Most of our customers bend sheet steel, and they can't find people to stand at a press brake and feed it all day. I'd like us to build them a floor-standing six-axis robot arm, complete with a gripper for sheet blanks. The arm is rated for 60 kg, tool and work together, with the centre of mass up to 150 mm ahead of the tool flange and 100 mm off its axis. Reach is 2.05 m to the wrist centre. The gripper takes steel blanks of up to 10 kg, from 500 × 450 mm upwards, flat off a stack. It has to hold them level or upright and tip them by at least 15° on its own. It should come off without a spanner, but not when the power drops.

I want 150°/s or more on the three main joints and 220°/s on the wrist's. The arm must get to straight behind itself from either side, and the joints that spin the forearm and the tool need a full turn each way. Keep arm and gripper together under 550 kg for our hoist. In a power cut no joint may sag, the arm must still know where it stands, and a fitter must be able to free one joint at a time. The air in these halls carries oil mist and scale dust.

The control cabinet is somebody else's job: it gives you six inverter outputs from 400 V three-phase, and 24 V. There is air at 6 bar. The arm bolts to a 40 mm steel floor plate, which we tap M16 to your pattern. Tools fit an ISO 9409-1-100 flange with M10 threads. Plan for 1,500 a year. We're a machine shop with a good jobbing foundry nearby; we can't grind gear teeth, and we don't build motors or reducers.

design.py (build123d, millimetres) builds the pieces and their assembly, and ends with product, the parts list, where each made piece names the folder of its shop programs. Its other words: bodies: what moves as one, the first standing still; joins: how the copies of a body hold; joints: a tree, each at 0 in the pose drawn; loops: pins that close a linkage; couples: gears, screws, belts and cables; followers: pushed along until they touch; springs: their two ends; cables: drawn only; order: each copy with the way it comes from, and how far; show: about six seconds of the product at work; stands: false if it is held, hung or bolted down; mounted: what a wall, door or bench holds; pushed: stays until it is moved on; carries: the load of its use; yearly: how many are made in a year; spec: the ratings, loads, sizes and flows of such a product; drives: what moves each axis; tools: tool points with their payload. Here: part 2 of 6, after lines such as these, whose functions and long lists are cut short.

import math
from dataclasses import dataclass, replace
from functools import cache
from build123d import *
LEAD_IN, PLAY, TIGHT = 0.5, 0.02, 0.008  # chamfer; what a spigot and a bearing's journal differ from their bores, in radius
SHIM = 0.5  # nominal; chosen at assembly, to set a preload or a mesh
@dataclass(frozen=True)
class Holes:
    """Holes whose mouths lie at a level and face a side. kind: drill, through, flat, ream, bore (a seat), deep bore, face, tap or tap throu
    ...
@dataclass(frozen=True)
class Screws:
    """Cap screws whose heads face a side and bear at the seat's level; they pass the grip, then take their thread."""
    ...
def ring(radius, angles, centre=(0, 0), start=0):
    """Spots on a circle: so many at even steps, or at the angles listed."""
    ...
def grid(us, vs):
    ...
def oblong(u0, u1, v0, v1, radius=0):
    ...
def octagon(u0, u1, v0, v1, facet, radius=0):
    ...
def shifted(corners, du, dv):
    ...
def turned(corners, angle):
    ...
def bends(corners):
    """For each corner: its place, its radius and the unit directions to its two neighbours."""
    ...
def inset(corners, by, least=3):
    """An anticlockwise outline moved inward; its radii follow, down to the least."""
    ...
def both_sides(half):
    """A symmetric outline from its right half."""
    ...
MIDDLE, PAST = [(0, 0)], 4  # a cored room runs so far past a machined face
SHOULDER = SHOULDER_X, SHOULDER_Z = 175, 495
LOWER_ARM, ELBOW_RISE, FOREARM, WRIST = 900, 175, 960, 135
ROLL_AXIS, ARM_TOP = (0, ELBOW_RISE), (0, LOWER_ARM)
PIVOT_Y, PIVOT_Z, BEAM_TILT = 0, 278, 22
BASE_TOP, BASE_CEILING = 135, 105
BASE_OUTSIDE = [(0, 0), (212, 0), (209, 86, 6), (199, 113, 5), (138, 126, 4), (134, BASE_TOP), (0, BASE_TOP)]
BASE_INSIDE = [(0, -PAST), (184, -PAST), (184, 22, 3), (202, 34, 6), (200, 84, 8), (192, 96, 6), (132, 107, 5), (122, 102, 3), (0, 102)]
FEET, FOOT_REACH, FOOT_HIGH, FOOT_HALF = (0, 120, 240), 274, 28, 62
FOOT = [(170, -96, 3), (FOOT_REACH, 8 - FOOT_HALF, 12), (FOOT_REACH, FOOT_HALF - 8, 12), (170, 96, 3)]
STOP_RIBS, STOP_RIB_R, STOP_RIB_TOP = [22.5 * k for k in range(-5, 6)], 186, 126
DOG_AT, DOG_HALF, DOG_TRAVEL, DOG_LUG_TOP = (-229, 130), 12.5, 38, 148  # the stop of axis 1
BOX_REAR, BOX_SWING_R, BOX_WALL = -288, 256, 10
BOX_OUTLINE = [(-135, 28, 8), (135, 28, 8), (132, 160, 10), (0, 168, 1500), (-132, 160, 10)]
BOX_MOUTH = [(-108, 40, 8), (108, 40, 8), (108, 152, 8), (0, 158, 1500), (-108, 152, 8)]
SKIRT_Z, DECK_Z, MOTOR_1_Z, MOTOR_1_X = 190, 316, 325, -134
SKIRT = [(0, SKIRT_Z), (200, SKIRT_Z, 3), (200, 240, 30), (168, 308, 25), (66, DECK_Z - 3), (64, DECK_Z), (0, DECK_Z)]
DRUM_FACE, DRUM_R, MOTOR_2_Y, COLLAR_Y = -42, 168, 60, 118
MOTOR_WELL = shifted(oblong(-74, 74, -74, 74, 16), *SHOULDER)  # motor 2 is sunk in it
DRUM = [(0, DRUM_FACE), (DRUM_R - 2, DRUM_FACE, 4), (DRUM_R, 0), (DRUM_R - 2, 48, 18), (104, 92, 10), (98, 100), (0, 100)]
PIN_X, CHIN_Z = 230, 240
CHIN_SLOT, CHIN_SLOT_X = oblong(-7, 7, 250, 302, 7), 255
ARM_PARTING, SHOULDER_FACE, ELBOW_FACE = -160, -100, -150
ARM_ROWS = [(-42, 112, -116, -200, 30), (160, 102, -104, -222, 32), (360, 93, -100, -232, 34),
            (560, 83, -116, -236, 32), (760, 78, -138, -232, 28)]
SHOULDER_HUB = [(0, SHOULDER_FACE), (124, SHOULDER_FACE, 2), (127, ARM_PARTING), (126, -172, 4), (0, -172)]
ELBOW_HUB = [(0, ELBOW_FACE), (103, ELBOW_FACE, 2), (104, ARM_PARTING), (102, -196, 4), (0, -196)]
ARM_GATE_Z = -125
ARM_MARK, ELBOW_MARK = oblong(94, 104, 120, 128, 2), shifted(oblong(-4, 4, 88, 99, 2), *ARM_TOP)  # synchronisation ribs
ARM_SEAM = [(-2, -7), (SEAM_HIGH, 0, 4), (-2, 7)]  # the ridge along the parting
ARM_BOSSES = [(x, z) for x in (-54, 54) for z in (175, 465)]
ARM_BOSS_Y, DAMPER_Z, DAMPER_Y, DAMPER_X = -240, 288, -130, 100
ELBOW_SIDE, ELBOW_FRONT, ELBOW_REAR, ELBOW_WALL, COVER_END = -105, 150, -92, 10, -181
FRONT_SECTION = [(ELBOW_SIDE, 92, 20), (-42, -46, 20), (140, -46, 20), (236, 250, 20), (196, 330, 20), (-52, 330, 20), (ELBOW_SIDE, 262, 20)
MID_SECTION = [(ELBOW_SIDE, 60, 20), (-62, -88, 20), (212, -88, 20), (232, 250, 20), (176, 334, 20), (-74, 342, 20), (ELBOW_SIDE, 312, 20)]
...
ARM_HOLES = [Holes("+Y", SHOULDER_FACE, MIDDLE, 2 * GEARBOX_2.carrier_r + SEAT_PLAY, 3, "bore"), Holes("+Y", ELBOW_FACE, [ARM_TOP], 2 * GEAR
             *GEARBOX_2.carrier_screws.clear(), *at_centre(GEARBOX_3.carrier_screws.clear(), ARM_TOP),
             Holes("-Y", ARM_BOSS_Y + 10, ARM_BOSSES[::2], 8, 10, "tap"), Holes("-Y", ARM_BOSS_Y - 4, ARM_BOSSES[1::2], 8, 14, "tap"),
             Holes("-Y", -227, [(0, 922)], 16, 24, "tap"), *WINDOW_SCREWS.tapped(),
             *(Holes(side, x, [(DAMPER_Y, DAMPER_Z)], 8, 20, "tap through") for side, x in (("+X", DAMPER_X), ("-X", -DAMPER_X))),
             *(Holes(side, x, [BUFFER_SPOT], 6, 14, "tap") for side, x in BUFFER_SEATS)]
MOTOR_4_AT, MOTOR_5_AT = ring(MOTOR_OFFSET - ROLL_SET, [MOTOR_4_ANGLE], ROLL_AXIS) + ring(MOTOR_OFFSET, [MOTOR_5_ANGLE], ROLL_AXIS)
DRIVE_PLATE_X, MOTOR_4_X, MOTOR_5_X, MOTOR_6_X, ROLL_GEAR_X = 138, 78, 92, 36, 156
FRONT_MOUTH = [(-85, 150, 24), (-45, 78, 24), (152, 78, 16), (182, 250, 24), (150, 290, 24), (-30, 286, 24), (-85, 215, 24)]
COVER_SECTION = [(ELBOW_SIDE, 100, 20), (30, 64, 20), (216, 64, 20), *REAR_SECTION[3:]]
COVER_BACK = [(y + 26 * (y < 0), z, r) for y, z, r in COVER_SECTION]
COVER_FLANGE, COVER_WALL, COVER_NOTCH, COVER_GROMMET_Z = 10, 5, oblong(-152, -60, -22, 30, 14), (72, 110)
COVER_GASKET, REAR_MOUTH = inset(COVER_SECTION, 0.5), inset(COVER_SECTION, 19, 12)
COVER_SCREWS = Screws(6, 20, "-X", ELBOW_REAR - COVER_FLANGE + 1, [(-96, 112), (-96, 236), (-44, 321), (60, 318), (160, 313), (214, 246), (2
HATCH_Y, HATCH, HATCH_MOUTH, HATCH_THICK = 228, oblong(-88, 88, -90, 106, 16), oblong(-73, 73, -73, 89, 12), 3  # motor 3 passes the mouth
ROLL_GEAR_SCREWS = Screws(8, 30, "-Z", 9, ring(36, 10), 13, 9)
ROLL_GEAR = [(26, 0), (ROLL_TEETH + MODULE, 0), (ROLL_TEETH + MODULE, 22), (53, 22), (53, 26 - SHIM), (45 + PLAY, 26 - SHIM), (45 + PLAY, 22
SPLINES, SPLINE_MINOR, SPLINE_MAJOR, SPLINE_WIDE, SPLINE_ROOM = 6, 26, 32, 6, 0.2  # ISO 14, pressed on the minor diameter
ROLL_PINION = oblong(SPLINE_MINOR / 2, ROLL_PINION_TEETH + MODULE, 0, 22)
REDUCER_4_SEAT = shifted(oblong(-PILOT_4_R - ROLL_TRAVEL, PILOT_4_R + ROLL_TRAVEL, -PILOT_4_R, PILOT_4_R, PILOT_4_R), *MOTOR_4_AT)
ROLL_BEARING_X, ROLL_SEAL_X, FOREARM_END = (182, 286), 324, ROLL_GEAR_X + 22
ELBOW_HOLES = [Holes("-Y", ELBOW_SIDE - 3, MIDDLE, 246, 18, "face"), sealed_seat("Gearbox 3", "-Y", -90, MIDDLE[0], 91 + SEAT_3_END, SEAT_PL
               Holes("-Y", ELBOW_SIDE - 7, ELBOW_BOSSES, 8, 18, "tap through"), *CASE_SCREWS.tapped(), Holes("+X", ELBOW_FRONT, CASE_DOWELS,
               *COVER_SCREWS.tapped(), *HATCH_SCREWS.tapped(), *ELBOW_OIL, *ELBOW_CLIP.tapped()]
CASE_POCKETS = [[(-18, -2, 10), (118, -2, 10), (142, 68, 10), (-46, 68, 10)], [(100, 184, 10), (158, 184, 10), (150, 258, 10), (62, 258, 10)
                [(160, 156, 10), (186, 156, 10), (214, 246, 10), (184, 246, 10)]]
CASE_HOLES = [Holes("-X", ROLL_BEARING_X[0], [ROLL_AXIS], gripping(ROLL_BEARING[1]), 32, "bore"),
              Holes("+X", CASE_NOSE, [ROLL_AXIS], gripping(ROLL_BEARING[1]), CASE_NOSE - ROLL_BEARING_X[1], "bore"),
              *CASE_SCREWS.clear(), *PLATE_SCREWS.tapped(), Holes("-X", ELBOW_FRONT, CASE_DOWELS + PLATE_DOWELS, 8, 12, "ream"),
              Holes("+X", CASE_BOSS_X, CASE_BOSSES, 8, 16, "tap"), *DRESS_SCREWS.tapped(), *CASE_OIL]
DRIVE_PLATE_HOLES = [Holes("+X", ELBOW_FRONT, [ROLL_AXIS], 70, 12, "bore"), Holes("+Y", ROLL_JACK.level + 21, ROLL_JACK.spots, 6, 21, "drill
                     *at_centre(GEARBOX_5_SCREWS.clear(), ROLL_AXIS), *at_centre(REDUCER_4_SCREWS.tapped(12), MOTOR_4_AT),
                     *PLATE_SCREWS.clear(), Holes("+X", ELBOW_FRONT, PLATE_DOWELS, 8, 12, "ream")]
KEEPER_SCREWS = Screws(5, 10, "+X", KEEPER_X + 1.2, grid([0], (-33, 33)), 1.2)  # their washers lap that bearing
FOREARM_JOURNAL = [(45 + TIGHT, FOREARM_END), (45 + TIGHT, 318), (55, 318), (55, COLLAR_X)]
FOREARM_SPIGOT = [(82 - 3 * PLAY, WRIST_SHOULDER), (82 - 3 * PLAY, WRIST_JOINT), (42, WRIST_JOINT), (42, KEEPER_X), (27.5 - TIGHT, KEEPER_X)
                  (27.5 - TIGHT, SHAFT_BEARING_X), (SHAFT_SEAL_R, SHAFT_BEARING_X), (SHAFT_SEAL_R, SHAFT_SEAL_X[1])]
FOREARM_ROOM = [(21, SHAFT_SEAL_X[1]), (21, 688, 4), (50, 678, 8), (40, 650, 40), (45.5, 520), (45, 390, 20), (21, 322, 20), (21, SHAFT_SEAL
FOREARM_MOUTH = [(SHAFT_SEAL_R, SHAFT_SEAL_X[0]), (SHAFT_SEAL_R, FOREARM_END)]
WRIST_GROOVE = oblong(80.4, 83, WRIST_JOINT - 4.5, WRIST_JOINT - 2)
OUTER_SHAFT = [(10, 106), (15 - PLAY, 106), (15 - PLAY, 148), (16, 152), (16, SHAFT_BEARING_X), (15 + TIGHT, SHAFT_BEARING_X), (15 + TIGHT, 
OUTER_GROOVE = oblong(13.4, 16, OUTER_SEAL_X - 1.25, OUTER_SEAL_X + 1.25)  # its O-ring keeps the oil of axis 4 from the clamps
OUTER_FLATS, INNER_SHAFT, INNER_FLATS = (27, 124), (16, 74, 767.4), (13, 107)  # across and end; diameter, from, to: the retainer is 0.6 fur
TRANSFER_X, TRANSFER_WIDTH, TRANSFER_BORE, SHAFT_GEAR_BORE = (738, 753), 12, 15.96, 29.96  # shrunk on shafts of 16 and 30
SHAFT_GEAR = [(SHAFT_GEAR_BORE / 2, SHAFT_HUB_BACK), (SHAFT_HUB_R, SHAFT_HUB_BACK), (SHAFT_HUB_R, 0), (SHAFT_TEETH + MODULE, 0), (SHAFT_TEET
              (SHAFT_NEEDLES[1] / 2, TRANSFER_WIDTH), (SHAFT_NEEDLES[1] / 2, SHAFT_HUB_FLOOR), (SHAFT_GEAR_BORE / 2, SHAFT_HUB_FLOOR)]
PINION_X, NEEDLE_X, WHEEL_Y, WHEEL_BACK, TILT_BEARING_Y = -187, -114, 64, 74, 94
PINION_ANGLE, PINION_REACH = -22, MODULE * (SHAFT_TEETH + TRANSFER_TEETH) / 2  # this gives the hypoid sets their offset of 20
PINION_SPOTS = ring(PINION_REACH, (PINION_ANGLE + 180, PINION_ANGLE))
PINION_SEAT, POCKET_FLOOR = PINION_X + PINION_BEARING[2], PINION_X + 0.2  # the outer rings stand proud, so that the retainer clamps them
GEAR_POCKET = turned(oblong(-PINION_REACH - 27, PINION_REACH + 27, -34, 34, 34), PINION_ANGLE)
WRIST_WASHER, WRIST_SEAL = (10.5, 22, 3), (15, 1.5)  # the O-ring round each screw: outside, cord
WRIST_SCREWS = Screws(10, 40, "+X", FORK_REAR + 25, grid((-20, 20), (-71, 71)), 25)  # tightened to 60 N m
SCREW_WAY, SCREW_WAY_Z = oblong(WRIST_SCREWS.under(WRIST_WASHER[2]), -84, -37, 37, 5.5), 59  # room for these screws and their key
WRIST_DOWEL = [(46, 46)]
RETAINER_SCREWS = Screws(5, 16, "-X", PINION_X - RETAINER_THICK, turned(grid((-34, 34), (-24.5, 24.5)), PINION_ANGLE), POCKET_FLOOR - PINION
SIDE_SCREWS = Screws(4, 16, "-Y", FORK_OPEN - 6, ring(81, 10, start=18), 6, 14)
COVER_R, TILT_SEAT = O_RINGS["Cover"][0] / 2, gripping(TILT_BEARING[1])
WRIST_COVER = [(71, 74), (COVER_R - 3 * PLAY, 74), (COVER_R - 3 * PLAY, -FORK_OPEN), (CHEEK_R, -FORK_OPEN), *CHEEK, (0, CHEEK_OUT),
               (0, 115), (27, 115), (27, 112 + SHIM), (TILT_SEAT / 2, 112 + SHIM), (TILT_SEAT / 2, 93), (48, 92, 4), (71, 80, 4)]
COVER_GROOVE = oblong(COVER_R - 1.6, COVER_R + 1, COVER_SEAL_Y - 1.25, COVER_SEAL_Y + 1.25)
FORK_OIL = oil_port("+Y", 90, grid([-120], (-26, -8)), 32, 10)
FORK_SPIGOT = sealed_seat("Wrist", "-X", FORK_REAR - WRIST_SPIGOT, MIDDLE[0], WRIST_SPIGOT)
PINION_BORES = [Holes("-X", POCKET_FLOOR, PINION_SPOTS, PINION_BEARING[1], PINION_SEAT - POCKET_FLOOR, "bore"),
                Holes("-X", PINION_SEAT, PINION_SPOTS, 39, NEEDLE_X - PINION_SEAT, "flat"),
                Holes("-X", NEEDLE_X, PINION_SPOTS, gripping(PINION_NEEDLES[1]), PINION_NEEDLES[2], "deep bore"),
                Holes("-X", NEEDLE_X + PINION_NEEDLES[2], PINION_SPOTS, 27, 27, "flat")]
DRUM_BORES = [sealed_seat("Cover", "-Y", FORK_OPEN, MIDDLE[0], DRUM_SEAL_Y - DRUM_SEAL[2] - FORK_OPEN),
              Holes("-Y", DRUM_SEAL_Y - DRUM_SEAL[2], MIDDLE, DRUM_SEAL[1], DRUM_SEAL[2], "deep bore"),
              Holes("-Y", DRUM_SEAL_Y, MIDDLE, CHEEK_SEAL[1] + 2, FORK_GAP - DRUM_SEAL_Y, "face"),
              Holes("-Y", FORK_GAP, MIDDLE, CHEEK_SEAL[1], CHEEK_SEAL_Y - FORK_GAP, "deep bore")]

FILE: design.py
WRIST_SEAL_SEATS = Holes("-X", FORK_REAR, WRIST_SCREWS.spots, WRIST_SEAL[0], 0.8 * WRIST_SEAL[1], "flat")
FORK_JIG_HOLES = [*RETAINER_SCREWS.tapped(), *WRIST_SCREWS.clear(WRIST_WASHER[2]), Holes("-X", FORK_REAR, WRIST_DOWEL, 8, 12, "ream")]
FORK_HOLES = [FORK_SPIGOT, *PINION_BORES, *DRUM_BORES, WRIST_SEAL_SEATS, *FORK_JIG_HOLES, *SIDE_SCREWS.tapped(),
              Holes("+Y", CHEEK_OUT, MIDDLE, TILT_SEAT, 33, "bore"), *FORK_OIL]
CLIP_GROOVE = oblong(0, 32.5, 112 + SHIM, 114.15 + SHIM)  # DIN 472, bore 62
FOREARM_HOLES = [Holes("-X", FOREARM_END, ROLL_GEAR_SCREWS.spots, 8, 20, "tap"), Holes("+X", WRIST_JOINT, WRIST_SCREWS.spots, 10, 21, "tap"),
                 Holes("+X", WRIST_JOINT, WRIST_DOWEL, 8, 12, "ream"), *KEEPER_SCREWS.tapped()]
DRUM_ROOM = [(48.5, 32), (48.5, 23), (54, 10), (54, -10), (48.5, -30), (40, -37), (34, -42), (0, -42)]  # cored like a barrel round the mitre gears
# The drum is turned all over, without its cast swellings, since it has to pass the seats of its seals
DRUM_LAND = [(65, -39.5), (65, 39)]  # plunge-ground; it runs 2.4 past each lip, of which the shims take 0.7 at most
LID_SEAT_R, LID_R = 60, 60.02  # both ground: the lid is pressed in, so its rim takes the tooth force and its screws only the thrust
TILT_DRUM = [(0, -57), (29, -57), (29, -WHEEL_Y), (44, -WHEEL_Y), (44, -40.5), (64.5, -40.5), *DRUM_LAND, (64.5, 40), (LID_SEAT_R, 40), (LID_SEAT_R, 32), *DRUM_ROOM]
DRUM_LID = [(42, 32), (LID_R, 32), (LID_R, 40), (46, 40), (46, 57), (40 - TIGHT, 57), (40 - TIGHT, 44), (36, 44), (36, 39), (42, 39)]
LID_SCREWS = Screws(4, 12, "+Y", 35.5, ring(54, [*range(45, 316, 45)]), 3.5, 4.5)
HUB_END = [(44, WHEEL_BACK), (44, 82), (22, 82), (22, TILT_BEARING_Y), (17.5 + TIGHT, TILT_BEARING_Y), (17.5 + TIGHT, 111.5), (12.5, 111.5)]
TILT_HUB = [(12.5, 58), (29 - PLAY, 58), (29 - PLAY, WHEEL_BACK), *HUB_END]
HEX_FROM, HEX_TO = MITRE_BACK + SHIM, MITRE_END + 0.5
CROSS_HUB = [(9.9, HEX_FROM), (25 + TIGHT, HEX_FROM), (25 + TIGHT, 57 + SHIM), (29 - PLAY, 57 + SHIM), (29 - PLAY, WHEEL_BACK), *HUB_END, (12.5, HEX_TO), (9.9, HEX_TO)]
MITRE_HOLES = [Holes("+Z", MITRE_END, MIDDLE, 8, 16, "tap")]
END_SCREW = Screws(8, 16, "+Z", 4, MIDDLE, 4)  # with a thick washer, on a shaft's end
TILT_HUB_SCREWS = Screws(6, 30, "+Z", 82, ring(36.5, 12), 18)
CROSS_HUB_SCREWS = Screws(6, 16, "+Z", 82, ring(36.5, 8), 8)
HEAD_SCREWS = Screws(8, 40, "+X", 84, grid((-19, 19), (-24, 24)), 28, 12)
HEAD_FLOOR, HEAD_NECK, HEAD_FLAT = 96, oblong(-28, 28, -32, 32, 9), oblong(-29, 29, -46, 46, 11)
WRIST_HEAD = [(21, 52), (24 - 2 * PLAY, 52), (24 - 2 * PLAY, HEAD_FOOT), (40, HEAD_FOOT), (40, HEAD_BACK), (HEAD_R - 6, HEAD_BACK), (HEAD_R, HEAD_BACK + 8), (HEAD_R, 119),
              (47.5, 119), (47.5, HEAD_FLOOR), (34, HEAD_FLOOR), (34, 94), (18.5, 94), (18.5, 66), (21, 66)]
RACE_SCREWS = Screws(4, 16, "+Z", 10.6, ring(41.5, 8, start=22.5), 10.6, 4.4)  # the two hole circles of bearing RU66
RACE_THREADS = [Holes("+Z", FLANGE_BEARING[2], ring(22.5, 8), 4, FLANGE_BEARING[2], "tap through")]
DRUM_OIL = oil_port("+Z", 62, MIDDLE, 14, 3)
DRUM_HOLES = [Holes("+X", HEAD_FOOT, MIDDLE, 48, 16, "bore"), *HEAD_SCREWS.tapped(17), *LID_SCREWS.tapped(),
              Holes("-Y", -WHEEL_Y, TILT_HUB_SCREWS.spots, 6, 14, "tap"), *DRUM_OIL]
HEAD_HOLES = [*HEAD_SCREWS.clear(), Holes("+X", HEAD_FLOOR, RACE_SCREWS.spots, RACE_SCREWS.size, 8, "tap through")]
TOOL_FLANGE = [(9.9, HEX_FROM - WRIST), (17.5, HEX_FROM - WRIST), (17.5, -24), (30, -24), (30, -23), (37.5, -23), (37.5, -15), (62.5, -15), (62.5, 0), (31.5, 0),
               (31.5, -6), (12.5, -6), (12.5, HEX_TO - WRIST), (9.9, HEX_TO - WRIST)]
FLANGE_SCREWS = Screws(4, 25, "+Z", -12, RACE_THREADS[0].spots, 12, 6)
TOOL_SCREWS = Screws(10, 35, "+Z", 20.5, ring(50, 6, start=30), 20.5, 11.5)
TOOL_DOWEL = [(50, 0)]
FLANGE_HOLES = [*FLANGE_SCREWS.clear(), *TOOL_SCREWS.tapped(15), Holes("+Z", 0, TOOL_DOWEL, 8, 15, "ream")]

# ---------------------------------------------------------------- gripper, from the tool flange's face
ADAPTER = [(15, -5), (31.5 - 2 * PLAY, -5), (31.5 - 2 * PLAY, 0), (68, 0), (79, 11), (79, 14), (25 - 2 * PLAY, 14), (25 - 2 * PLAY, 19), (15, 19)]
TOOL_ADAPTER_HOLES = [*TOOL_SCREWS.clear(6.5), Holes("+Z", 14, TOOL_DOWEL, 8, 14, "ream")]
LOWER_PLATE, LOWER_PLATE_Z, LOWER_PLATE_PINS = oblong(-106, 106, -100, 100, 80), (14, 32), grid((-37, 37), [-86])
CHANGER, CHANGER_Z = octagon(-100, 100, -76, 76, 16, 4), (32, 63, 94)
CHANGER_SCREWS = Screws(8, 35, "+Z", 53, grid((-70, 70), (-34, 34)), 21, 10)
CHANGER_RIBS = [oblong(*xs, -80, 80, 2) for xs in ((-84, -69), (-14, 14), (69, 84))]
LOCK_VALVE, LOCK_VALVE_SCREWS = oblong(-68, -18, 36, 60, 2), Screws(4, 25, "+Y", 94, grid((-56, -32), [48]), 18)  # behind the master half
LOWER_PLATE_HOLES = [Holes("-Z", 14, MIDDLE, 50, 18, "bore"), *TOOL_SCREWS.clear(0, 6.5), *CHANGER_SCREWS.tapped(18), Holes("+Z", 32, LOWER_PLATE_PINS, 8, 18, "ream")]
MAIN_PLATE, MAIN_PLATE_Z = both_sides([(91, -118, 8), (91, -38, 30), (210, -38, 4), (210, 50, 4), (120, 50, 30), (72, 160, 20)]), (94, 110)
MAIN_PLATE_SCREWS = Screws(8, 20, "+Z", 101, grid((-86, 0, 86), (-52, 52)), 7, 9)
BRACKET_XS, BRACKET_THICK, PIVOT_X = (-201, -147, 147, 201), 10, 174
BRACKET = [(-38, 110), (50, 110), (50, 222, 20), (14, 294, 14), (-14, 294, 14), (-52, 250, 6), (-52, 192, 6), (-38, 180, 8)]
BRACKET_WINDOW = oblong(-20, 32, 136, 204, 14)
BRACKET_SCREWS = Screws(6, 30, "-Z", 94, grid([0], (-22, 34)), 16)
HOLDER, HOLDER_Y, ABSORBER_Z = both_sides([(9, 194), (22, 208), (22, 248)]), (-52, -40), 214
HOLDER_SCREWS = [Screws(4, 20, side, x, grid([-46], (228, 240)), 10) for side, x in (("+X", 32), ("-X", -32))]
BRACKET_LOCK = Holes("+Y", PIVOT_Y + 19.5, [(0, PIVOT_Z)], 5, 14.5, "tap through")
BRACKET_SPOT_FACE = Holes("+Y", BRACKET_LOCK.level + 5, BRACKET_LOCK.spots, 8, 5, "flat")  # the drill starts square on the sloping edge
BRACKET_HOLES = [Holes("+X", 5, [(PIVOT_Y, PIVOT_Z)], 12, 10, "ream"), Holes("+X", 5, HOLDER_SCREWS[0].spots, 4.5, 10), *BRACKET_SCREWS.tapped(),
                 BRACKET_SPOT_FACE, BRACKET_LOCK]
HOLDER_HOLES = [Holes("-Y", HOLDER_Y[0], [(0, ABSORBER_Z)], 14, 12, "tap through", 1.5), *HOLDER_SCREWS[0].tapped(), *HOLDER_SCREWS[1].tapped()]
TRUNNION, TRUNNION_X, TRUNNION_HALF, ROD_PIN, CLEVIS_HALF = (112, 152), 50, 9, (-72, -26), 20
TILT_BORE, TILT_HALF, TILT_STROKE = 63, 37.5, 19
TRUNNION_BLOCK = [(87, 110), (137, 110), (137, 176, 12), (87, 176, 12)]
TRUNNION_SCREWS = Screws(8, 30, "-Z", 94, grid([0], (97, 127)), 16)
TRUNNION_HOLES = [Holes("+X", TRUNNION_HALF, [TRUNNION], 16, 2 * TRUNNION_HALF, "ream"), *TRUNNION_SCREWS.tapped()]
DOCK_SPOTS, DOCK_BUSH = grid((-PIVOT_X, PIVOT_X), [10]), [(6, -14), (8 + 2 * TIGHT, -14), (8 + 2 * TIGHT, 0), (12, 0), (12, 4), (6, 4)]
MAIN_PLATE_HOLES = [Holes("+Z", 110, MIDDLE, 36, 17, "face"), *MAIN_PLATE_SCREWS.clear(), Holes("+Z", 110, grid((-47, 47), [0]), 8, 16, "ream"),
                    Holes("+Z", 110, DOCK_SPOTS, 16, 16, "ream"), Holes("+Z", 110, grid((-23, 23), (-52, 52)), 6.6, 16),
                    *(h for x in BRACKET_XS for h in at_centre(BRACKET_SCREWS.clear(), (x, 0))),
                    *(h for x in (-TRUNNION_X, TRUNNION_X) for h in at_centre(TRUNNION_SCREWS.clear(), (x, 0)))]
# From here on, from the beam's pivot.
BEAM_PLATE, BEAM_Z = oblong(-228, 228, -90, 90, 3), (20, 40)
PIVOT_BLOCK, PIVOT_BLOCK_HALF = both_sides([(6, -74, 3), (6, -18, 9), (30, -6, 4), (30, 20)]), 21.8
PIVOT_SCREWS = Screws(6, 25, "+Z", 33, grid((-12, 12), (-20, 20)), 13, 7)
PIVOT_HOLES = [Holes("+X", PIVOT_BLOCK_HALF, MIDDLE, 16, 2 * PIVOT_BLOCK_HALF, "ream"), *PIVOT_SCREWS.tapped()]
CLEVIS, CLEVIS_SLOT = [(-88, -40, 10), (-56, -40, 10), (-56, 20), (-88, 20)], oblong(-8.5, 8.5, -44, -6)
CLEVIS_SCREWS = Screws(6, 25, "+Z", 33, grid((-12, 12), [ROD_PIN[0]]), 13, 7)
CLEVIS_LOCK = Holes("-Z", CLEVIS[0][1], [(14, ROD_PIN[0])], 5, 9, "tap through")
CLEVIS_HOLES = [Holes("+X", CLEVIS_HALF, [ROD_PIN], 12, 2 * CLEVIS_HALF, "ream"), *CLEVIS_SCREWS.tapped(), CLEVIS_LOCK]
RAIL, RAIL_Y, RAIL_TOP = oblong(-226, 226, 40, 80), (-78, -58), 80
RAIL_SCREWS = Screws(6, 25, "-Z", 27, grid((-218, -44, 44, 218), [-68]), 13, 7)
CUP_XS, CLAMP_XS, CUP_Y, CLAMP_Y = (-200, 200), (-78, 78), 162, 156
CHANNEL_HALF, CHANNEL_WIDE, CHANNEL_HIGH, CHANNEL_THICK, CHANNEL_BEND = 185, 78, 18, 3, 4
CHANNEL_SCREWS = Screws(5, 12, "+Z", RAIL_TOP + CHANNEL_THICK, grid((-18, 18), (-63, 63)), CHANNEL_THICK)
TIE_BAR, TIE_PLATE, TIE_Y = oblong(-164, 54, 54, 79), oblong(55, 226, 42, 77), -88
TIE_BAR_SCREWS = Screws(5, 12, "-Y", TIE_Y + 5.5, grid(range(-151, 45, 39), [67]), 4.5, 5.5)
TIE_PLATE_SCREWS = Screws(5, 12, "-Y", TIE_Y + 5.5, grid((70, 86), (49, 70)) + grid((194, 208), [49]) + [(194, 70)], 4.5, 5.5)
TIE_PLATE_HOLES = [*TIE_PLATE_SCREWS.clear(), Holes("-Y", TIE_Y, grid((132, 168), (53, 68)), 5.5, 10)]
CUP_STEPS = [side * x for side in (-1, 1) for x in range(146, 219, 18)]  # a row of holes sets each cup channel to the blank, in steps of 18
RAIL_HOLES = [*RAIL_SCREWS.tapped(), Holes("+Z", RAIL_TOP, grid(CUP_STEPS + [x + dx for x in CLAMP_XS for dx in (-18, 18)], [-63]), 5, 10.6, "tap"),
              *TIE_BAR_SCREWS.tapped(), *TIE_PLATE_SCREWS.tapped(), Holes("-Y", RAIL_Y[0], grid((-215, -174), [67]), 4, 8, "tap")]
CLAMP_Z, CLAMP_BODY, CLAMP_STROKE, CLAMP_PITCH = RAIL_TOP + CHANNEL_THICK, 54, 10, grid((-16.25, 16.25), (-16.25, 16.25))  # ISO 21287, bore 32
CLAMP_FOOT_SCREWS = Screws(6, 12, "-Z", -CHANNEL_THICK, CLAMP_PITCH, CHANNEL_THICK)
CUP_CHANNEL_HOLES = [*CHANNEL_SCREWS.clear(), Holes("+Z", CLAMP_Z, grid([0], (-CUP_Y, CUP_Y)), 16.5, CHANNEL_THICK)]
CLAMP_CHANNEL_HOLES = [*CHANNEL_SCREWS.clear(), *(Holes("+Z", CLAMP_Z, shifted(CLAMP_PITCH, 0, y), 6.6, CHANNEL_THICK) for y in (-CLAMP_Y, CLAMP_Y))]
CLAMP_PLATE, CLAMP_PLATE_TOP = oblong(-38, 38, -25, 25), CLAMP_BODY + 10
CLAMP_PLATE_SCREWS = Screws(6, 12, "+Z", CLAMP_BODY + 3.5, CLAMP_PITCH[::3], 3.5, 6.5)
CHEEK_X, CHEEK_HALF, CLAMP_CHEEK = 32, 6, oblong(-25, 25, CLAMP_PLATE_TOP, CLAMP_PLATE_TOP + 50)
CHEEK_SCREWS = Screws(5, 20, "-Z", CLAMP_BODY, grid([0], (-17, 17)), 10)
CLAMP_PLATE_HOLES = [Holes("+Z", CLAMP_PLATE_TOP, MIDDLE, 14, 10), *CLAMP_PLATE_SCREWS.clear(), *(h for x in (-CHEEK_X, CHEEK_X) for h in at_centre(CHEEK_SCREWS.clear(), (x, 0)))]
CHEEK_HOLES = [*CHEEK_SCREWS.tapped(), Holes("-Y", -25, grid([0], (CLAMP_PLATE_TOP + 19, CLAMP_PLATE_TOP + 40)), 4, 8, "tap")]
JAW, JAW_Z = octagon(-25.5, 25.5, -24, 24, 8), (CLAMP_PLATE_TOP + 12, CLAMP_PLATE_TOP + 42)
JAW_NOTCHES, JAW_NOTCH_TOP = [oblong(-11, 11, *ys, 4) for ys in ((-34, -12), (12, 34))], JAW_Z[0] + 7
# A pot magnet in the jaw takes the sheet 2 above the cheeks
MAGNET_D, MAGNET_HIGH = 40, 12
JAW_SCREW = Screws(8, 35, "+Z", JAW_Z[0] + 21, MIDDLE, 21, 9)
JAW_HOLES = [Holes("+Z", JAW_Z[1], MIDDLE, MAGNET_D + 0.4, MAGNET_HIGH, "face"), *JAW_SCREW.clear(3)]
STEM_STROKE, CUP_Z, STEM_SPRING = 40, 104, (20, 1.6, 84, 12)  # outer diameter, wire, fitted length (it is 96 when free), active coils
BLANK_KG = 10
VALVE_XS = (-124, -102, -80, -52)
EXHAUST_PORT = Holes("-X", -140, [(-76, 9)], PIPE_D, 11, "tap", PIPE_PITCH)
TEE_REACH, HOSE_TEES = 19, [(side * y, z) for side in (-1, 1) for y, z in ((24, 102), (36, 113))]  # each raises or lowers the two jaws of its side
VALVE_SCREWS = Screws(5, 35, "-Z", -4, grid((-134, -34), [-40]), 24)
TERMINAL_SCREWS = Screws(5, 12, "-Z", 17, grid((57, 129), [-50]), 3)
SWITCH_SCREWS = Screws(5, 12, "-Z", 17, grid((192, 207), [-76]), 3)
BEAM_HOLES = [*(h for x in (-PIVOT_X, PIVOT_X) for h in at_centre(PIVOT_SCREWS.clear(), (x, 0))), *CLEVIS_SCREWS.clear(),
              *RAIL_SCREWS.clear(), *at_centre(RAIL_SCREWS.clear(), (0, 136)), *VALVE_SCREWS.tapped(20), *TERMINAL_SCREWS.tapped(20), *SWITCH_SCREWS.tapped(20)]
BEAM_WINDOW = oblong(-120, 120, -26, 40, 12)  # for the hoses


# ================================================================ sketch helpers
UNIT = {"X": Vector(1, 0, 0), "Y": Vector(0, 1, 0), "Z": Vector(0, 0, 1)}
CUT = Mode.SUBTRACT


def spot(axis, level, u, v):
    """The point at that level along the axis; u and v are the other two coordinates in their usual order."""
    return Vector({"X": (level, u, v), "Y": (u, level, v), "Z": (u, v, level)}[axis])


def way(name):
    return UNIT[name[1]] * (1 if name[0] == "+" else -1)


def about(axis, centre=(0, 0)):
    return Axis(spot(axis, 0, *centre), UNIT[axis])


def broken(corners, size=LEAD_IN):
    """An anticlockwise profile with a lead-in chamfer on each square outside corner."""
    out = []
    for corner, (p, radius, back, on) in zip(corners, bends(corners)):
        square = not radius and p.X > 0 and on.cross(back).Z > 0.99
        out += [((p + d * size).X, (p + d * size).Y) for d in (back, on)] if square else [corner]
    return out


def rounds(corners):
    """Each corner as its one point, or as the start, middle and end of its arc."""
    runs = []
    for p, radius, back, on in bends(corners):
        half = math.radians(back.get_angle(on)) / 2
        leg = radius / math.tan(half)
        runs.append([p + back * leg, p + (back + on).normalized() * (radius / math.sin(half) - radius), p + on * leg] if leg > 1e-4 else [p])
    return runs


def sketch(corners, place):
    runs, edges = [[place(p.X, p.Y) for p in run] for run in rounds(corners)], []
    for run, following in zip(runs, runs[1:] + runs[:1]):
        if len(run) == 3:
            edges.append(Edge.make_three_point_arc(*run))
        if (following[0] - run[-1]).length > 1e-5:
            edges.append(Edge.make_line(run[-1], following[0]))
    return Face(Wire(edges))


def outline(corners, axis="Z", level=0):
    """A sketch across the axis."""
    return sketch(corners, lambda u, v: spot(axis, level, u, v))


def profile(corners, axis="Z", centre=(0, 0)):
    """A sketch through the axis, to be revolved."""
    return sketch(corners, lambda r, h: spot(axis, h, centre[0] + r, centre[1]))


# ================================================================ features, used inside BuildPart
def turn(corners, axis="Z", centre=(0, 0), mode=Mode.ADD):
    """Revolves a profile."""
    return revolve(profile(corners, axis, centre), about(axis, centre), mode=mode)


def pad(corners, axis, start, end, mode=Mode.ADD):
    """Extrudes an outline."""
    return extrude(outline(corners, axis, start), end - start, dir=UNIT[axis], mode=mode)


def blend(axis, stations, mode=Mode.ADD, ruled=True):
    """Lofts through (level, outline) stations."""
    return loft([outline(corners, axis, level) for level, corners in stations], ruled=ruled, mode=mode)


def rod(d, axis, start, end, centre=(0, 0), mode=Mode.ADD):
    return turn(oblong(0, d / 2, start, end), axis, centre, mode)


def boss(d, axis, root, top, centre=(0, 0), mode=Mode.ADD):
    """A cast boss or pocket with 3 degrees of draft and a rounded end."""
    return turn([(0, root), (d / 2 + abs(top - root) * 0.05, root), (d / 2, top, 2), (0, top)], axis, centre, mode)


def lump(corners, axis, root, top, mode=Mode.ADD):
    """A cast pad or pocket with 2 degrees of draft."""
    return blend(axis, [(root, inset(corners, -abs(top - root) * 0.035)), (top, corners)], mode)


def drill(*groups):
    """Cuts groups of holes; threads are plain, at their major diameter."""
    tools = []
    for h in groups:
        r = h.d / 2
        if h.kind == "tap":
            core, floor = r - h.pitch / 2, -h.depth - 2 * h.pitch
            shape = [(0, floor - 0.36 * core), (core, floor), (core, -h.depth), (r, -h.depth), (r, 0), (0, 0)]
        elif h.kind.endswith("bore"):
            wide, long = h.lead_in
            shape = [(0, -h.depth), (r, -h.depth), (r, -long), (r + wide, 0), (0, 0)]
        else:
            shape = [(0, -h.depth - 0.36 * r * (h.kind in ("drill", "ream"))), (r, -h.depth), (r, 0), (0, 0)]
        tool = Solid.revolve(profile(shape), 360, Axis.Z)
        tools += [Plane(spot(h.side[1], h.level, *s), z_dir=way(h.side)) * tool for s in h.spots]
    if tools:
        add(tools, mode=CUT)


def threads(groups):
    """The tapped holes of a bought piece, as the product lists them."""
    return [{"male": False, "d": h.d, "pitch": h.pitch, "from": list(spot(h.side[1], h.level, *s)), "to": list(spot(h.side[1], h.level, *s) - way(h.side) * h.depth)}
            for h in groups if h.kind.startswith("tap") for s in h.spots]


def hexagon(across_flats):
    return ring(across_flats / math.sqrt(3), 6)


def half_tooth(module, teeth, radius, backlash):
    """Half the angle that a 20 degree involute tooth takes up at that radius."""
    pressure = math.radians(20)
    roll = math.acos(min(1, module * teeth / 2 * math.cos(pressure) / radius))
    return (math.pi / 2 - backlash / module) / teeth + math.tan(pressure) - pressure - math.tan(roll) + roll


def spur_teeth(teeth):
    """The outline of a spur gear, with a tooth on +x."""
    pitch_r = MODULE * teeth / 2
    root, tip = pitch_r - 1.25 * MODULE, pitch_r + MODULE + 0.2
    start = max(pitch_r * math.cos(math.radians(20)), root)
    flank = [(r, half_tooth(MODULE, teeth, r, BACKLASH)) for r in (start, pitch_r, tip)]
    runs = [[(r, 2 * math.pi * k / teeth + side * a) for r, a in flank[::-side]] for k in range(teeth) for side in (-1, 1)]
    at, edges = lambda r, a: Vector(r * math.cos(a), r * math.sin(a)), []
    for k, (run, following) in enumerate(zip(runs, runs[1:] + runs[:1])):
        edges.append(Edge.make_three_point_arc(*(at(*p) for p in run)))
        link = [run[-1], *([(root, run[-1][1]), (root, following[0][1])] if k % 2 and start > root else []), following[0]]
        edges += [Edge.make_line(at(*a), at(*b)) for a, b in zip(link, link[1:])]
    return Face(Wire(edges))


# ================================================================ the castings' outsides
@cache
def base_foot():
    with BuildPart() as foot:
        lump(FOOT, "Z", 0, FOOT_HIGH)
        for side in (1, -1):  # a sloping rib on each side of the bolts
            low = [(172, 62, 3), (FOOT_REACH - 8, 41, 3), (FOOT_REACH - 8, 53, 3), (172, 93, 3)]
            high = [(172, 70, 3), (196, 67, 3), (196, 79, 3), (172, 90, 3)]
            blend("Z", [(z, [(x, side * y, r) for x, y, r in rib]) for z, rib in ((FOOT_HIGH - 2, low), (112, high))])
    return foot.part


@cache
def stop_rib():
    with BuildPart() as rib:
        lump(oblong(142, 198, -10, 10, 4), "Z", 104, STOP_RIB_TOP)
    return rib.part


@cache
def base_skin():
    with BuildPart() as base:
        pad(BOX_OUTLINE, "X", BOX_REAR, -150)
        turn([(0, 108), (BOX_SWING_R, 108, 8), (BOX_SWING_R + 4, 230), (0, 230)], mode=CUT)  # room for the stop pin's swing
        lump(oblong(-240, -190, 80, 150, 4), "Z", 230, 108, CUT)  # the way in for the dog's bar
        for side in (1, -1):
            lump(oblong(-262, -186, *sorted((side * (DOG_TRAVEL + DOG_HALF + 1.4), side * 84)), 3), "Z", 107, DOG_LUG_TOP)
        turn(BASE_OUTSIDE)
        add([Rot(0, 0, a) * base_foot() for a in FEET])
        add([Rot(0, 0, a) * stop_rib() for a in STOP_RIBS])
    return base.part


@cache
def frame_skin():
    def neck(back, front, right, left, facet):
        return [(back + 2, right, 10), (front - facet, right, 10), (front - 2, right + facet * 0.6, 10), (front, 0, 10),
                (front - 3, left - 16, 10), (front - 24, left, 10), (back + 3, left, 10), (back, 0, 10)]

    with BuildPart() as frame:
        turn(SKIRT)
        turn(DRUM, "Y", SHOULDER)
        blend("Z", [(CHIN_Z, neck(64, 264, -92, 92, 40)), (320, neck(62, 270, -88, 84, 40)), (342, neck(60, 275, -39, 74, 14)), (420, neck(44, 296, -38, 52, 14))])
        lump(inset(MOTOR_WELL, -8), "Y", MOTOR_2_Y, COLLAR_Y)
        blend("Z", [(z, shifted([(-w, -w + 2, 14), (w, -w + 2, 14), (w + 3, 0, 20), (w, w - 2, 14), (-w, w - 2, 14), (-w - 3, 0, 20)], MOTOR_1_X, 0))
                    for z, w in ((216, 50), (280, 75), (MOTOR_1_Z, 74))])  # seat of motor 1
        lump(oblong(322, 340, 440, 482, 4), "Y", 0, 66)  # synchronisation pad
        boss(24, "Y", -150, SKIRT_CLIP.under(2), SKIRT_CLIP.spots[0])
        pad(CHIN_SLOT, "X", CHIN_SLOT_X, 280, CUT)
    return frame.part


def arm_section(half, inner, outer, facet):
    return both_sides([(half - facet, outer, 10), (half - 2, outer + facet, 10), (half, ARM_PARTING, 40), (half - 3, inner, 12)])


@cache
def lower_arm_skin():
    with BuildPart() as arm:
        blend("Z", [(z, both_sides(shifted(ARM_SEAM, half, ARM_PARTING))) for z, half, *_ in ARM_ROWS], ruled=False)
        turn(SHOULDER_HUB, "Y")
        boss(216, "Y", -180, -128, mode=CUT)
        turn(ELBOW_HUB, "Y", ARM_TOP)
        boss(170, "Y", -200, -170, ARM_TOP, mode=CUT)
        blend("Z", [(z, arm_section(*sizes)) for z, *sizes in ARM_ROWS], ruled=False)
        blend("Z", [(ARM_ROWS[-1][0], arm_section(*ARM_ROWS[-1][1:])), (800, arm_section(80, -144, -231, 28)), (884, arm_section(88, -144, -228, 40))])
        blend("Y", [(-165, oblong(-56, 56, 870, 952, 40)), (-216, oblong(-53, 53, 872, 949, 38)), (-227, oblong(-42, 42, 874, 940, 30))])  # nose over axis 3
        lump(oblong(-58, 44, 738, 766, 4), "Y", -142, -111)  # carries the buffers of axis 3
        lump(inset(WINDOW_PLATE, -1), "Y", -120, WINDOW_Y)
        lump(ARM_MARK, "Y", ARM_PARTING + 6, -108)
        lump(ELBOW_MARK, "Y", -188, -201)
        rod(256, "Y", ELBOW_FACE, -120, ARM_TOP, CUT)
        scoop = [(-60, -62, 30), (60, -62, 30), (66, 56, 10), (-66, 56, 10)]
        loft([outline(inset(scoop, -3), "Y", -126), sketch(scoop, lambda x, z: Vector(x, -218 - z * 0.26, z))])  # cable scoop over axis 2
        pad([(-250, 580), (-220, 630, 40), (-220, 676, 40), (-250, 750)], "X", -100, 100, CUT)  # waist
        for centre in ARM_BOSSES:
            boss(22, "Y", -205, ARM_BOSS_Y + (10 if centre[1] < 300 else -4), centre)
        blend("Y", [(y, oblong(-DAMPER_X, DAMPER_X, DAMPER_Z - h, DAMPER_Z + h)) for y, h in ((ARM_PARTING - 3, 38), (-98, 35))])  # pads for the dampers
    return arm.part


@cache
def elbow_skin():
    with BuildPart() as housing:
        blend("X", [(x, inset(section, -draft)) for x, section, draft in ELBOW_STATIONS])
        turn([(0, -92), (122, -92), (122, -56, 8), (108, -40, 8), (107, 12, 12), (80, 26), (0, 26)], "Y")  # seat of gearbox 3
        for centre in ELBOW_BOSSES:
            boss(24, "Y", ELBOW_SIDE + 4, ELBOW_SIDE - 7, centre)
        for corners in ELBOW_PADS:
            lump(corners, "X", 0, ELBOW_PAD_X)
        lump(ELBOW_RIB, "Y", ELBOW_SIDE + 4, ELBOW_SIDE - 5)
        lump([(124, 38, 4), (144, 48, 5), (126, 114, 8), (94, 108, 8), (100, 84, 5)], "Y", -80, -134)  # stop lug
        lump(inset(HATCH, -2), "Y", 190, HATCH_Y)
        boss(18, "X", ELBOW_REAR + 2, ELBOW_CLIP.under(2), ELBOW_CLIP.spots[0])
    return housing.part

@cache
def gear_case_skin():
    top = CASE_FACE + CASE_BLEND
    with BuildPart() as case:
        blend("X", [(ELBOW_FRONT, FRONT_SECTION), (CASE_SEAT + 4, inset(FRONT_SECTION, 1.5)), (top, inset(FRONT_SECTION, 26, 8))])
        turn([(100, CASE_FACE, CASE_BLEND), (300, CASE_FACE), (300, top + 1), (99, top + 1)], "X", ROLL_AXIS, CUT)  # the face, and its blend into the cone
        for niche in CASE_NICHES:
            blend("X", [(CASE_SEAT + 1, inset(niche, 2)), (CASE_SEAT + 3, niche), (top + 1, inset(niche, -6))], CUT)
        turn(CASE_CONE, "X", ROLL_AXIS)
        for centre in CASE_SCREW_SPOTS[:2]:
            turn([(0, CASE_SEAT + 1), (10, CASE_SEAT + 1, 2), (12.5, 300), (0, 300)], "X", centre, CUT)
        for centre in CASE_BOSSES:
            boss(20, "X", CASE_SEAT, CASE_BOSS_X, centre)
        for centre in PLATE_BOSSES:
            boss(18, "X", CASE_SEAT, PLATE_BOSS_X, centre)
    return case.part


@cache
def motor_cover_skin():
    with BuildPart() as cover:
        blend("X", [(ELBOW_REAR, COVER_SECTION), (ELBOW_REAR - COVER_FLANGE, inset(COVER_SECTION, 0.5))])
        blend("X", [(ELBOW_REAR - 1, inset(COVER_SECTION, 16, 22)), (COVER_END + 14, inset(COVER_BACK, 22, 22)), (COVER_END, inset(COVER_BACK, 36, 16))])
    return cover.part


@cache
def cheek_lug():
    with BuildPart() as lug:
        blend("X", [(CHEEK_R - 5, inset(CHEEK_LUG, -4)), (CHEEK_R + 4, CHEEK_LUG)])
    return lug.part


@cache
def fork_skin():
    with BuildPart() as fork:
        blend("X", [(x, both_sides([(w - facet, -h, 14), (w - 1, facet - h, 14), (w, 0, 60), (w - 1, h - facet, 14), (w - facet, h, 14)])) for x, w, h, facet in FORK_ROWS], ruled=False)
        rod(2 * CHEEK_R + 13, "Y", -130, FORK_OPEN, mode=CUT)
        turn([(0, FORK_OPEN), (CHEEK_R, FORK_OPEN), *CHEEK, (0, CHEEK_OUT)], "Y")
        turn([(0, FORK_REAR - WRIST_SPIGOT), (86, FORK_REAR - WRIST_SPIGOT), (86, FORK_REAR + 22, 4), (60, FORK_REAR + 62), (0, FORK_REAR + 62)], "X")
        add([Rot(roll, side * CHEEK_LUG_ANGLE, 0) * cheek_lug() for roll in (0, 180) for side in (1, -1)])
        blend("X", [(x + run, shifted(FORK_PAD, -abs(run), 0)) for x, runs in zip(FORK_PAD_X, ((-8, 0), (0, 8))) for run in runs])
        pad([(120, -120), (120, 120), (-130, 120), (-69, 22, 20), (-69, -22, 20), (-130, -120)], "Y", -FORK_GAP, FORK_GAP, CUT)
        for a in (126, -126):  # the head sinks into these at the ends of its swing
            add(Rot(0, a, 0) * Solid.revolve(profile([(0, HEAD_BACK - 1), (HEAD_R + 2, HEAD_BACK - 1, 2), (66, 116, 10), (69, 200), (0, 200)], "X"), 360, Axis.X), mode=CUT)
    return fork.part


# ================================================================ the castings' cored rooms
@cache
def base_room():
    with BuildPart() as room:
        pad(BOX_MOUTH, "X", BOX_REAR - PAST, -140)
        turn([(0, 97), (BOX_SWING_R + BOX_WALL, 97, 14), (BOX_SWING_R + BOX_WALL + 4, 230), (0, 230)], mode=CUT)
        turn(BASE_INSIDE)
        rod(BASE_THROAT, "Z", 90, BASE_TOP + PAST)
        boss(26, "Y", DRAIN_OUTLET.level, DRAIN_BOSS_Y, DRAIN_OUTLET.spots[0], CUT)
    return room.part


@cache
def frame_rooms():
    with BuildPart() as lower:
        turn([(0, SKIRT_Z - PAST), (183, SKIRT_Z - PAST), (183, 209), (147, 209), (147, 245, 2), (187, 248, 8), (164, 296, 12), (45, 296, 4), (45, DECK_Z + PAST), (0, DECK_Z + PAST)])
        turn([(0, 250), (42, 250, 8), (42, MOTOR_1_Z + PAST), (0, MOTOR_1_Z + PAST)], "Z", (MOTOR_1_X, 0))
        blend("Z", [(z, oblong(76, x, y0, y1, 14)) for z, x, y0, y1 in ((262, 198, -76, 74), (290, 198, -76, 72), (300, 240, -66, 66), (312, 244, -60, 62), (330, 244, -33, 58))])
    with BuildPart() as upper:
        turn([(0, DRUM_FACE - 1), (150, DRUM_FACE - 1), (150, -19), (123, -19), (123, 29), (155, 31, 5), (154, 43, 6), (108, 77, 8), (0, 77)], "Y", SHOULDER)
        pad(inset(MOTOR_WELL, -14), "Y", 33, COLLAR_Y, CUT)
        rod(56, "Y", 30, 48, SHOULDER)
        rod(80, "Y", 48, COLLAR_Y, SHOULDER)
        pad(MOTOR_WELL, "Y", MOTOR_2_Y + 3, COLLAR_Y + PAST)
    return lower.part, upper.part


@cache
def lower_arm_room():
    with BuildPart() as room:
        blend("Z", [(z, both_sides([(half - facet, outer, 8), (half, outer + facet, 8), (half, inner, 8)])) for z, half, inner, outer, facet in ARM_ROOM])
        pad([(-128, -52, 6), (-128, 70), (-226, 70), (-195, -46, 8)], "X", -46, 46)  # inside the scoop
        for centre, gearbox, d in ((MIDDLE[0], GEARBOX_2, 156), (ARM_TOP, GEARBOX_3, 126)):
            boss(d, "Y", gearbox.face + 3 + PAST, gearbox.face - 3, centre)
        for window, start, end in ARM_WINDOWS:
            pad(window, "Y", start, end)
        for centre in ARM_CLIPS.spots:
            boss(24, "Y", -222, ARM_CLIPS.under(2), centre, CUT)
    return room.part


@cache
def elbow_room():
    near_front = [tuple((a + b) / 2 for a, b in zip(p, q)) for p, q in zip(MID_SECTION, FRONT_SECTION)]
    with BuildPart() as room:
        blend("X", [(x, inset(section, ELBOW_WALL)) for x, section in ((ELBOW_REAR + 17, REAR_SECTION), (-36, MID_SECTION), (86, MID_SECTION), (114, near_front), (124, FRONT_SECTION))])
        turn([(0, -110), (134, -110), (134, -60, 8), (110, -60, 6), (108, SEAT_3_END, 4), (0, SEAT_3_END)], "Y", mode=CUT)  # the barrel round gearbox 3 and its adapter
        turn([(0, ELBOW_SIDE - PAST), (92, ELBOW_SIDE - PAST), *OIL_GALLERY, (92, SEAT_3_END), (98, SEAT_3_END), (97, 6, 3), (0, 6)], "Y")
        pad(FRONT_MOUTH, "X", 100, ELBOW_FRONT + PAST)
        pad(REAR_MOUTH, "X", ELBOW_REAR - PAST, -60)
        pad(HATCH_MOUTH, "Y", 180, HATCH_Y + PAST)
    return room.part


@cache
def gear_case_room():
    with BuildPart() as room:
        turn([(0, ELBOW_FRONT - PAST), (77, ELBOW_FRONT - PAST), (76, 182), (64, 182), (64, CASE_NOSE + PAST), (0, CASE_NOSE + PAST)], "X", ROLL_AXIS)
        boss(82, "X", ELBOW_FRONT - PAST, CASE_FACE - 12, MOTOR_4_AT)
        for pocket in CASE_POCKETS:
            lump(pocket, "X", ELBOW_FRONT - PAST, CASE_FACE - 12)
    return room.part


@cache
def motor_cover_room():
    with BuildPart() as room:
        blend("X", [(ELBOW_REAR + PAST, inset(COVER_SECTION, 16 + COVER_WALL, 17)), (COVER_END + 16, inset(COVER_BACK, 22 + COVER_WALL, 17)),
                    (COVER_END + COVER_WALL, inset(COVER_BACK, 38, 14))])
        pad(COVER_NOTCH, "Z", 50, 116)
    return room.part


@cache
def fork_room():
    with BuildPart() as room:
        turn([(0, FORK_OPEN - PAST), (72.5, FORK_OPEN - PAST), (72.5, -46), (68, -41), (68, 80, 5), (48, 92, 5), (28, 92),
              (28, CHEEK_OUT + PAST), (0, CHEEK_OUT + PAST)], "Y")
        mouth = FORK_REAR - WRIST_SPIGOT - PAST
        pad(inset(GEAR_POCKET, 3), "X", mouth, POCKET_FLOOR - 3)
        blend("X", [(x, turned(oblong(-16, 16, -half, half, 12), PINION_ANGLE)) for x, half in ((mouth, 46), (-126, 46), (-100, 20))])  # it ends a wall behind the head's reliefs
        for centre in PINION_SPOTS:
            rod(32, "X", mouth, NEEDLE_X + 20, centre)
    return room.part


# ================================================================ castings
def make_base():
    with BuildPart() as base:
        add(base_skin())
        add(base_room(), mode=CUT)
        drill(*BASE_HOLES)
    return base.part


def make_frame():
    with BuildPart() as frame:
        add(frame_skin())
        add(frame_rooms(), mode=CUT)
        pad(inset(STOP_PLATE, -1), "Z", CHIN_Z - 1, CHIN_Z + 2, CUT)
        pad(inset(MOTOR_WELL, 2), "Y", MOTOR_2_Y, COLLAR_Y, CUT)
        drill(*FRAME_HOLES)
    return frame.part


def make_lower_arm():
    with BuildPart() as arm:
        add(lower_arm_skin())
        add(lower_arm_room(), mode=CUT)
        pad(oblong(-30, 30, -180, -100), "Z", ARM_GATE_Z, ARM_GATE_Z - 5, CUT)  # where the gate is milled off
        drill(*ARM_HOLES, *ARM_CLIPS.tapped())
    return arm.part


def make_elbow_housing():
    with BuildPart() as housing:
        add(elbow_skin())
        add(elbow_room(), mode=CUT)
        drill(*ELBOW_HOLES)
    return housing.part


def make_gear_case():
    with BuildPart() as case:
        add(gear_case_skin())
        add(gear_case_room(), mode=CUT)
        drill(*CASE_HOLES)
    return case.part


def make_motor_cover():
    with BuildPart() as cover:
        add(motor_cover_skin())
        add(motor_cover_room(), mode=CUT)
        drill(*COVER_SCREWS.clear())
    return cover.part


def make_forearm():
    with BuildPart() as forearm:
        turn(broken(FOREARM_JOURNAL + FOREARM_OUTSIDE + FOREARM_SPIGOT + FOREARM_ROOM + FOREARM_MOUTH), "X")
        turn(WRIST_GROOVE, "X", mode=CUT)
        drill(*FOREARM_HOLES)
    return forearm.part


def make_wrist_fork():
    with BuildPart() as fork:
        add(fork_skin())
        add(fork_room(), mode=CUT)
        pad(GEAR_POCKET, "X", FORK_REAR - 1, POCKET_FLOOR, CUT)
        for side in (1, -1):
            pad(SCREW_WAY, "Z", side * SCREW_WAY_Z, side * 90, CUT)
        pad(CHEEK_NOTCH, "Y", CHEEK_NOTCH_Y, CHEEK_OUT, CUT)
        drill(*FORK_HOLES)
        turn(CLIP_GROOVE, "Y", mode=CUT)
    return fork.part


def make_wrist_cover():
    with BuildPart() as cover:
        turn([(c[0], -c[1], *c[2:]) for c in broken(WRIST_COVER)], "Y")
        turn(COVER_GROOVE, "Y", mode=CUT)
        drill(*SIDE_SCREWS.clear())
    return cover.part


def make_tilt_housing():
    with BuildPart() as drum:
        turn(broken(TILT_DRUM), "Y")
        pad(HEAD_FLAT, "X", HEAD_FOOT, 70, CUT)
        drill(*DRUM_HOLES)
    return drum.part


# ================================================================ turned pieces
def make_wrist_head():
    with BuildPart() as head:
        turn(broken(WRIST_HEAD), "X")
        extrude(outline(oblong(-45, 45, -45, 45), "X", HEAD_FOOT) - outline(HEAD_NECK, "X", HEAD_FOOT), HEAD_BACK - HEAD_FOOT, dir=UNIT["X"], mode=CUT)
        drill(*HEAD_HOLES)
    return head.part


def make_tool_flange():
    with BuildPart() as flange:
        turn(broken(TOOL_FLANGE))
        pad(hexagon(MITRE_HEX), "Z", HEX_FROM - WRIST - 1, HEX_TO - WRIST + 1, CUT)
        drill(*FLANGE_HOLES)
    return flange.part


def make_drum_lid():
    with BuildPart() as lid:
        turn(broken(DRUM_LID), "Y")
        drill(*LID_SCREWS.clear())
    return lid.part


def make_tilt_hub():
    with BuildPart() as hub:
        turn(broken(TILT_HUB))
        drill(*TILT_HUB_SCREWS.clear(0, 8))
    return hub.part


def make_cross_hub():
    with BuildPart() as hub:
        turn(broken(CROSS_HUB))
        pad(hexagon(MITRE_HEX), "Z", HEX_FROM - 1, HEX_TO + 1, CUT)
        drill(*CROSS_HUB_SCREWS.clear())
    return hub.part


def make_motor_adapter():
    with BuildPart() as adapter:
        turn(broken(MOTOR_ADAPTER), "Y")
        turn(ADAPTER_GROOVE, "Y", mode=CUT)
        drill(*ADAPTER_HOLES)
    return adapter.part


def make_drive_plate():
    with BuildPart() as plate:
        pad(inset(FRONT_MOUTH, 2), "X", DRIVE_PLATE_X, ELBOW_FRONT)
        pad(REDUCER_4_SEAT, "X", DRIVE_PLATE_X, ELBOW_FRONT, CUT)
        drill(*DRIVE_PLATE_HOLES)
    return plate.part


def make_harness_tube():
    with BuildPart() as tube:
        turn(broken(HARNESS_TUBE, 1))
    return tube.part


def make_stop_pin():
    with BuildPart() as pin:
        turn(broken(STOP_PIN))
    return pin.part


def make_stop_dog():
    with BuildPart() as dog:
        pad(STOP_DOG, "Z", *DOG_Z)
        drill(*DOG_HOLES)
    return dog.part


def make_guide_sleeve():
    with BuildPart() as sleeve:
        turn(broken(GUIDE_SLEEVE))
    return sleeve.part


def flats(start, across, end):
    """What is milled off the two sides of a shaft's end, with the cutter's run-out."""
    return [oblong(start - 12, end + 6, side * (across / 2 - PLAY), side * (across / 2 + 14), 6) for side in (1, -1)]


def make_outer_shaft():
    with BuildPart() as shaft:
        turn(broken(OUTER_SHAFT, 0.3), "X")
        turn(OUTER_GROOVE, "X", mode=CUT)
        for flat in flats(OUTER_SHAFT[0][1], *OUTER_FLATS):
            pad(flat, "Y", -20, 20, CUT)
    return shaft.part


def make_inner_shaft():
    with BuildPart() as shaft:
        rod(INNER_SHAFT[0], "X", *INNER_SHAFT[1:])
        for flat in flats(INNER_SHAFT[1], *INNER_FLATS):
            pad(flat, "Y", -20, 20, CUT)
    return shaft.part


# ================================================================ gears
def cut_teeth(teeth):
    extrude(Pos(0, 0, -60) * spur_teeth(teeth), 120, dir=UNIT["Z"], mode=Mode.INTERSECT)


def keyway(motor, start, end, mode=CUT):
    """A DIN 6885 keyway on +x, or with Mode.ADD the key itself."""
    pad(oblong(0, motor.shaft / 2 + KEY_RISE + 0.3 * (mode == CUT), -motor.key / 2, motor.key / 2), "Z", start, end, mode)


def splines(clearance):
    """The outline of the splines, whose tops stand so far off the major diameter."""
    root, top, half = SPLINE_MINOR / 2 - 1, SPLINE_MAJOR / 2 + clearance, SPLINE_WIDE / 2
    return [corner for k in range(SPLINES) for corner in turned([(root, -half), (top, -half), (top, half), (root, half)], 360 * k / SPLINES)]


def make_centre_gear():
    with BuildPart() as gear:
        turn(broken(CENTRE_GEAR))
        cut_teeth(CENTRE_TEETH)
        drill(*CENTRE_GEAR_SCREWS.clear())
    return gear.part


def make_motor_pinion():
    with BuildPart() as pinion:
        turn(broken(MOTOR_PINION))
        cut_teeth(MOTOR_TEETH)
        keyway(MAIN_MOTOR, 0, 60)
    return pinion.part


def make_roll_gear():
    with BuildPart() as gear:
        turn(broken(ROLL_GEAR))
        cut_teeth(ROLL_TEETH)
        drill(*ROLL_GEAR_SCREWS.clear())
    return gear.part


def make_roll_pinion():
    with BuildPart() as pinion:
        turn(broken(ROLL_PINION))
        cut_teeth(ROLL_PINION_TEETH)
        pad(splines(SPLINE_ROOM), "Z", 0, 60, CUT)
    return pinion.part


def transfer_blank(teeth):
    return oblong(TRANSFER_BORE / 2, teeth + MODULE, 0, TRANSFER_WIDTH)


def make_transfer_gear(teeth=TRANSFER_TEETH):
    with BuildPart() as gear:
        turn(broken(transfer_blank(teeth)))
        cut_teeth(teeth)
    return gear.part


def make_shaft_gear():
    with BuildPart() as gear:
        turn(broken(SHAFT_GEAR))
        cut_teeth(SHAFT_TEETH)
    return gear.part


def make_inner_gear():
    return make_transfer_gear(SHAFT_TEETH)
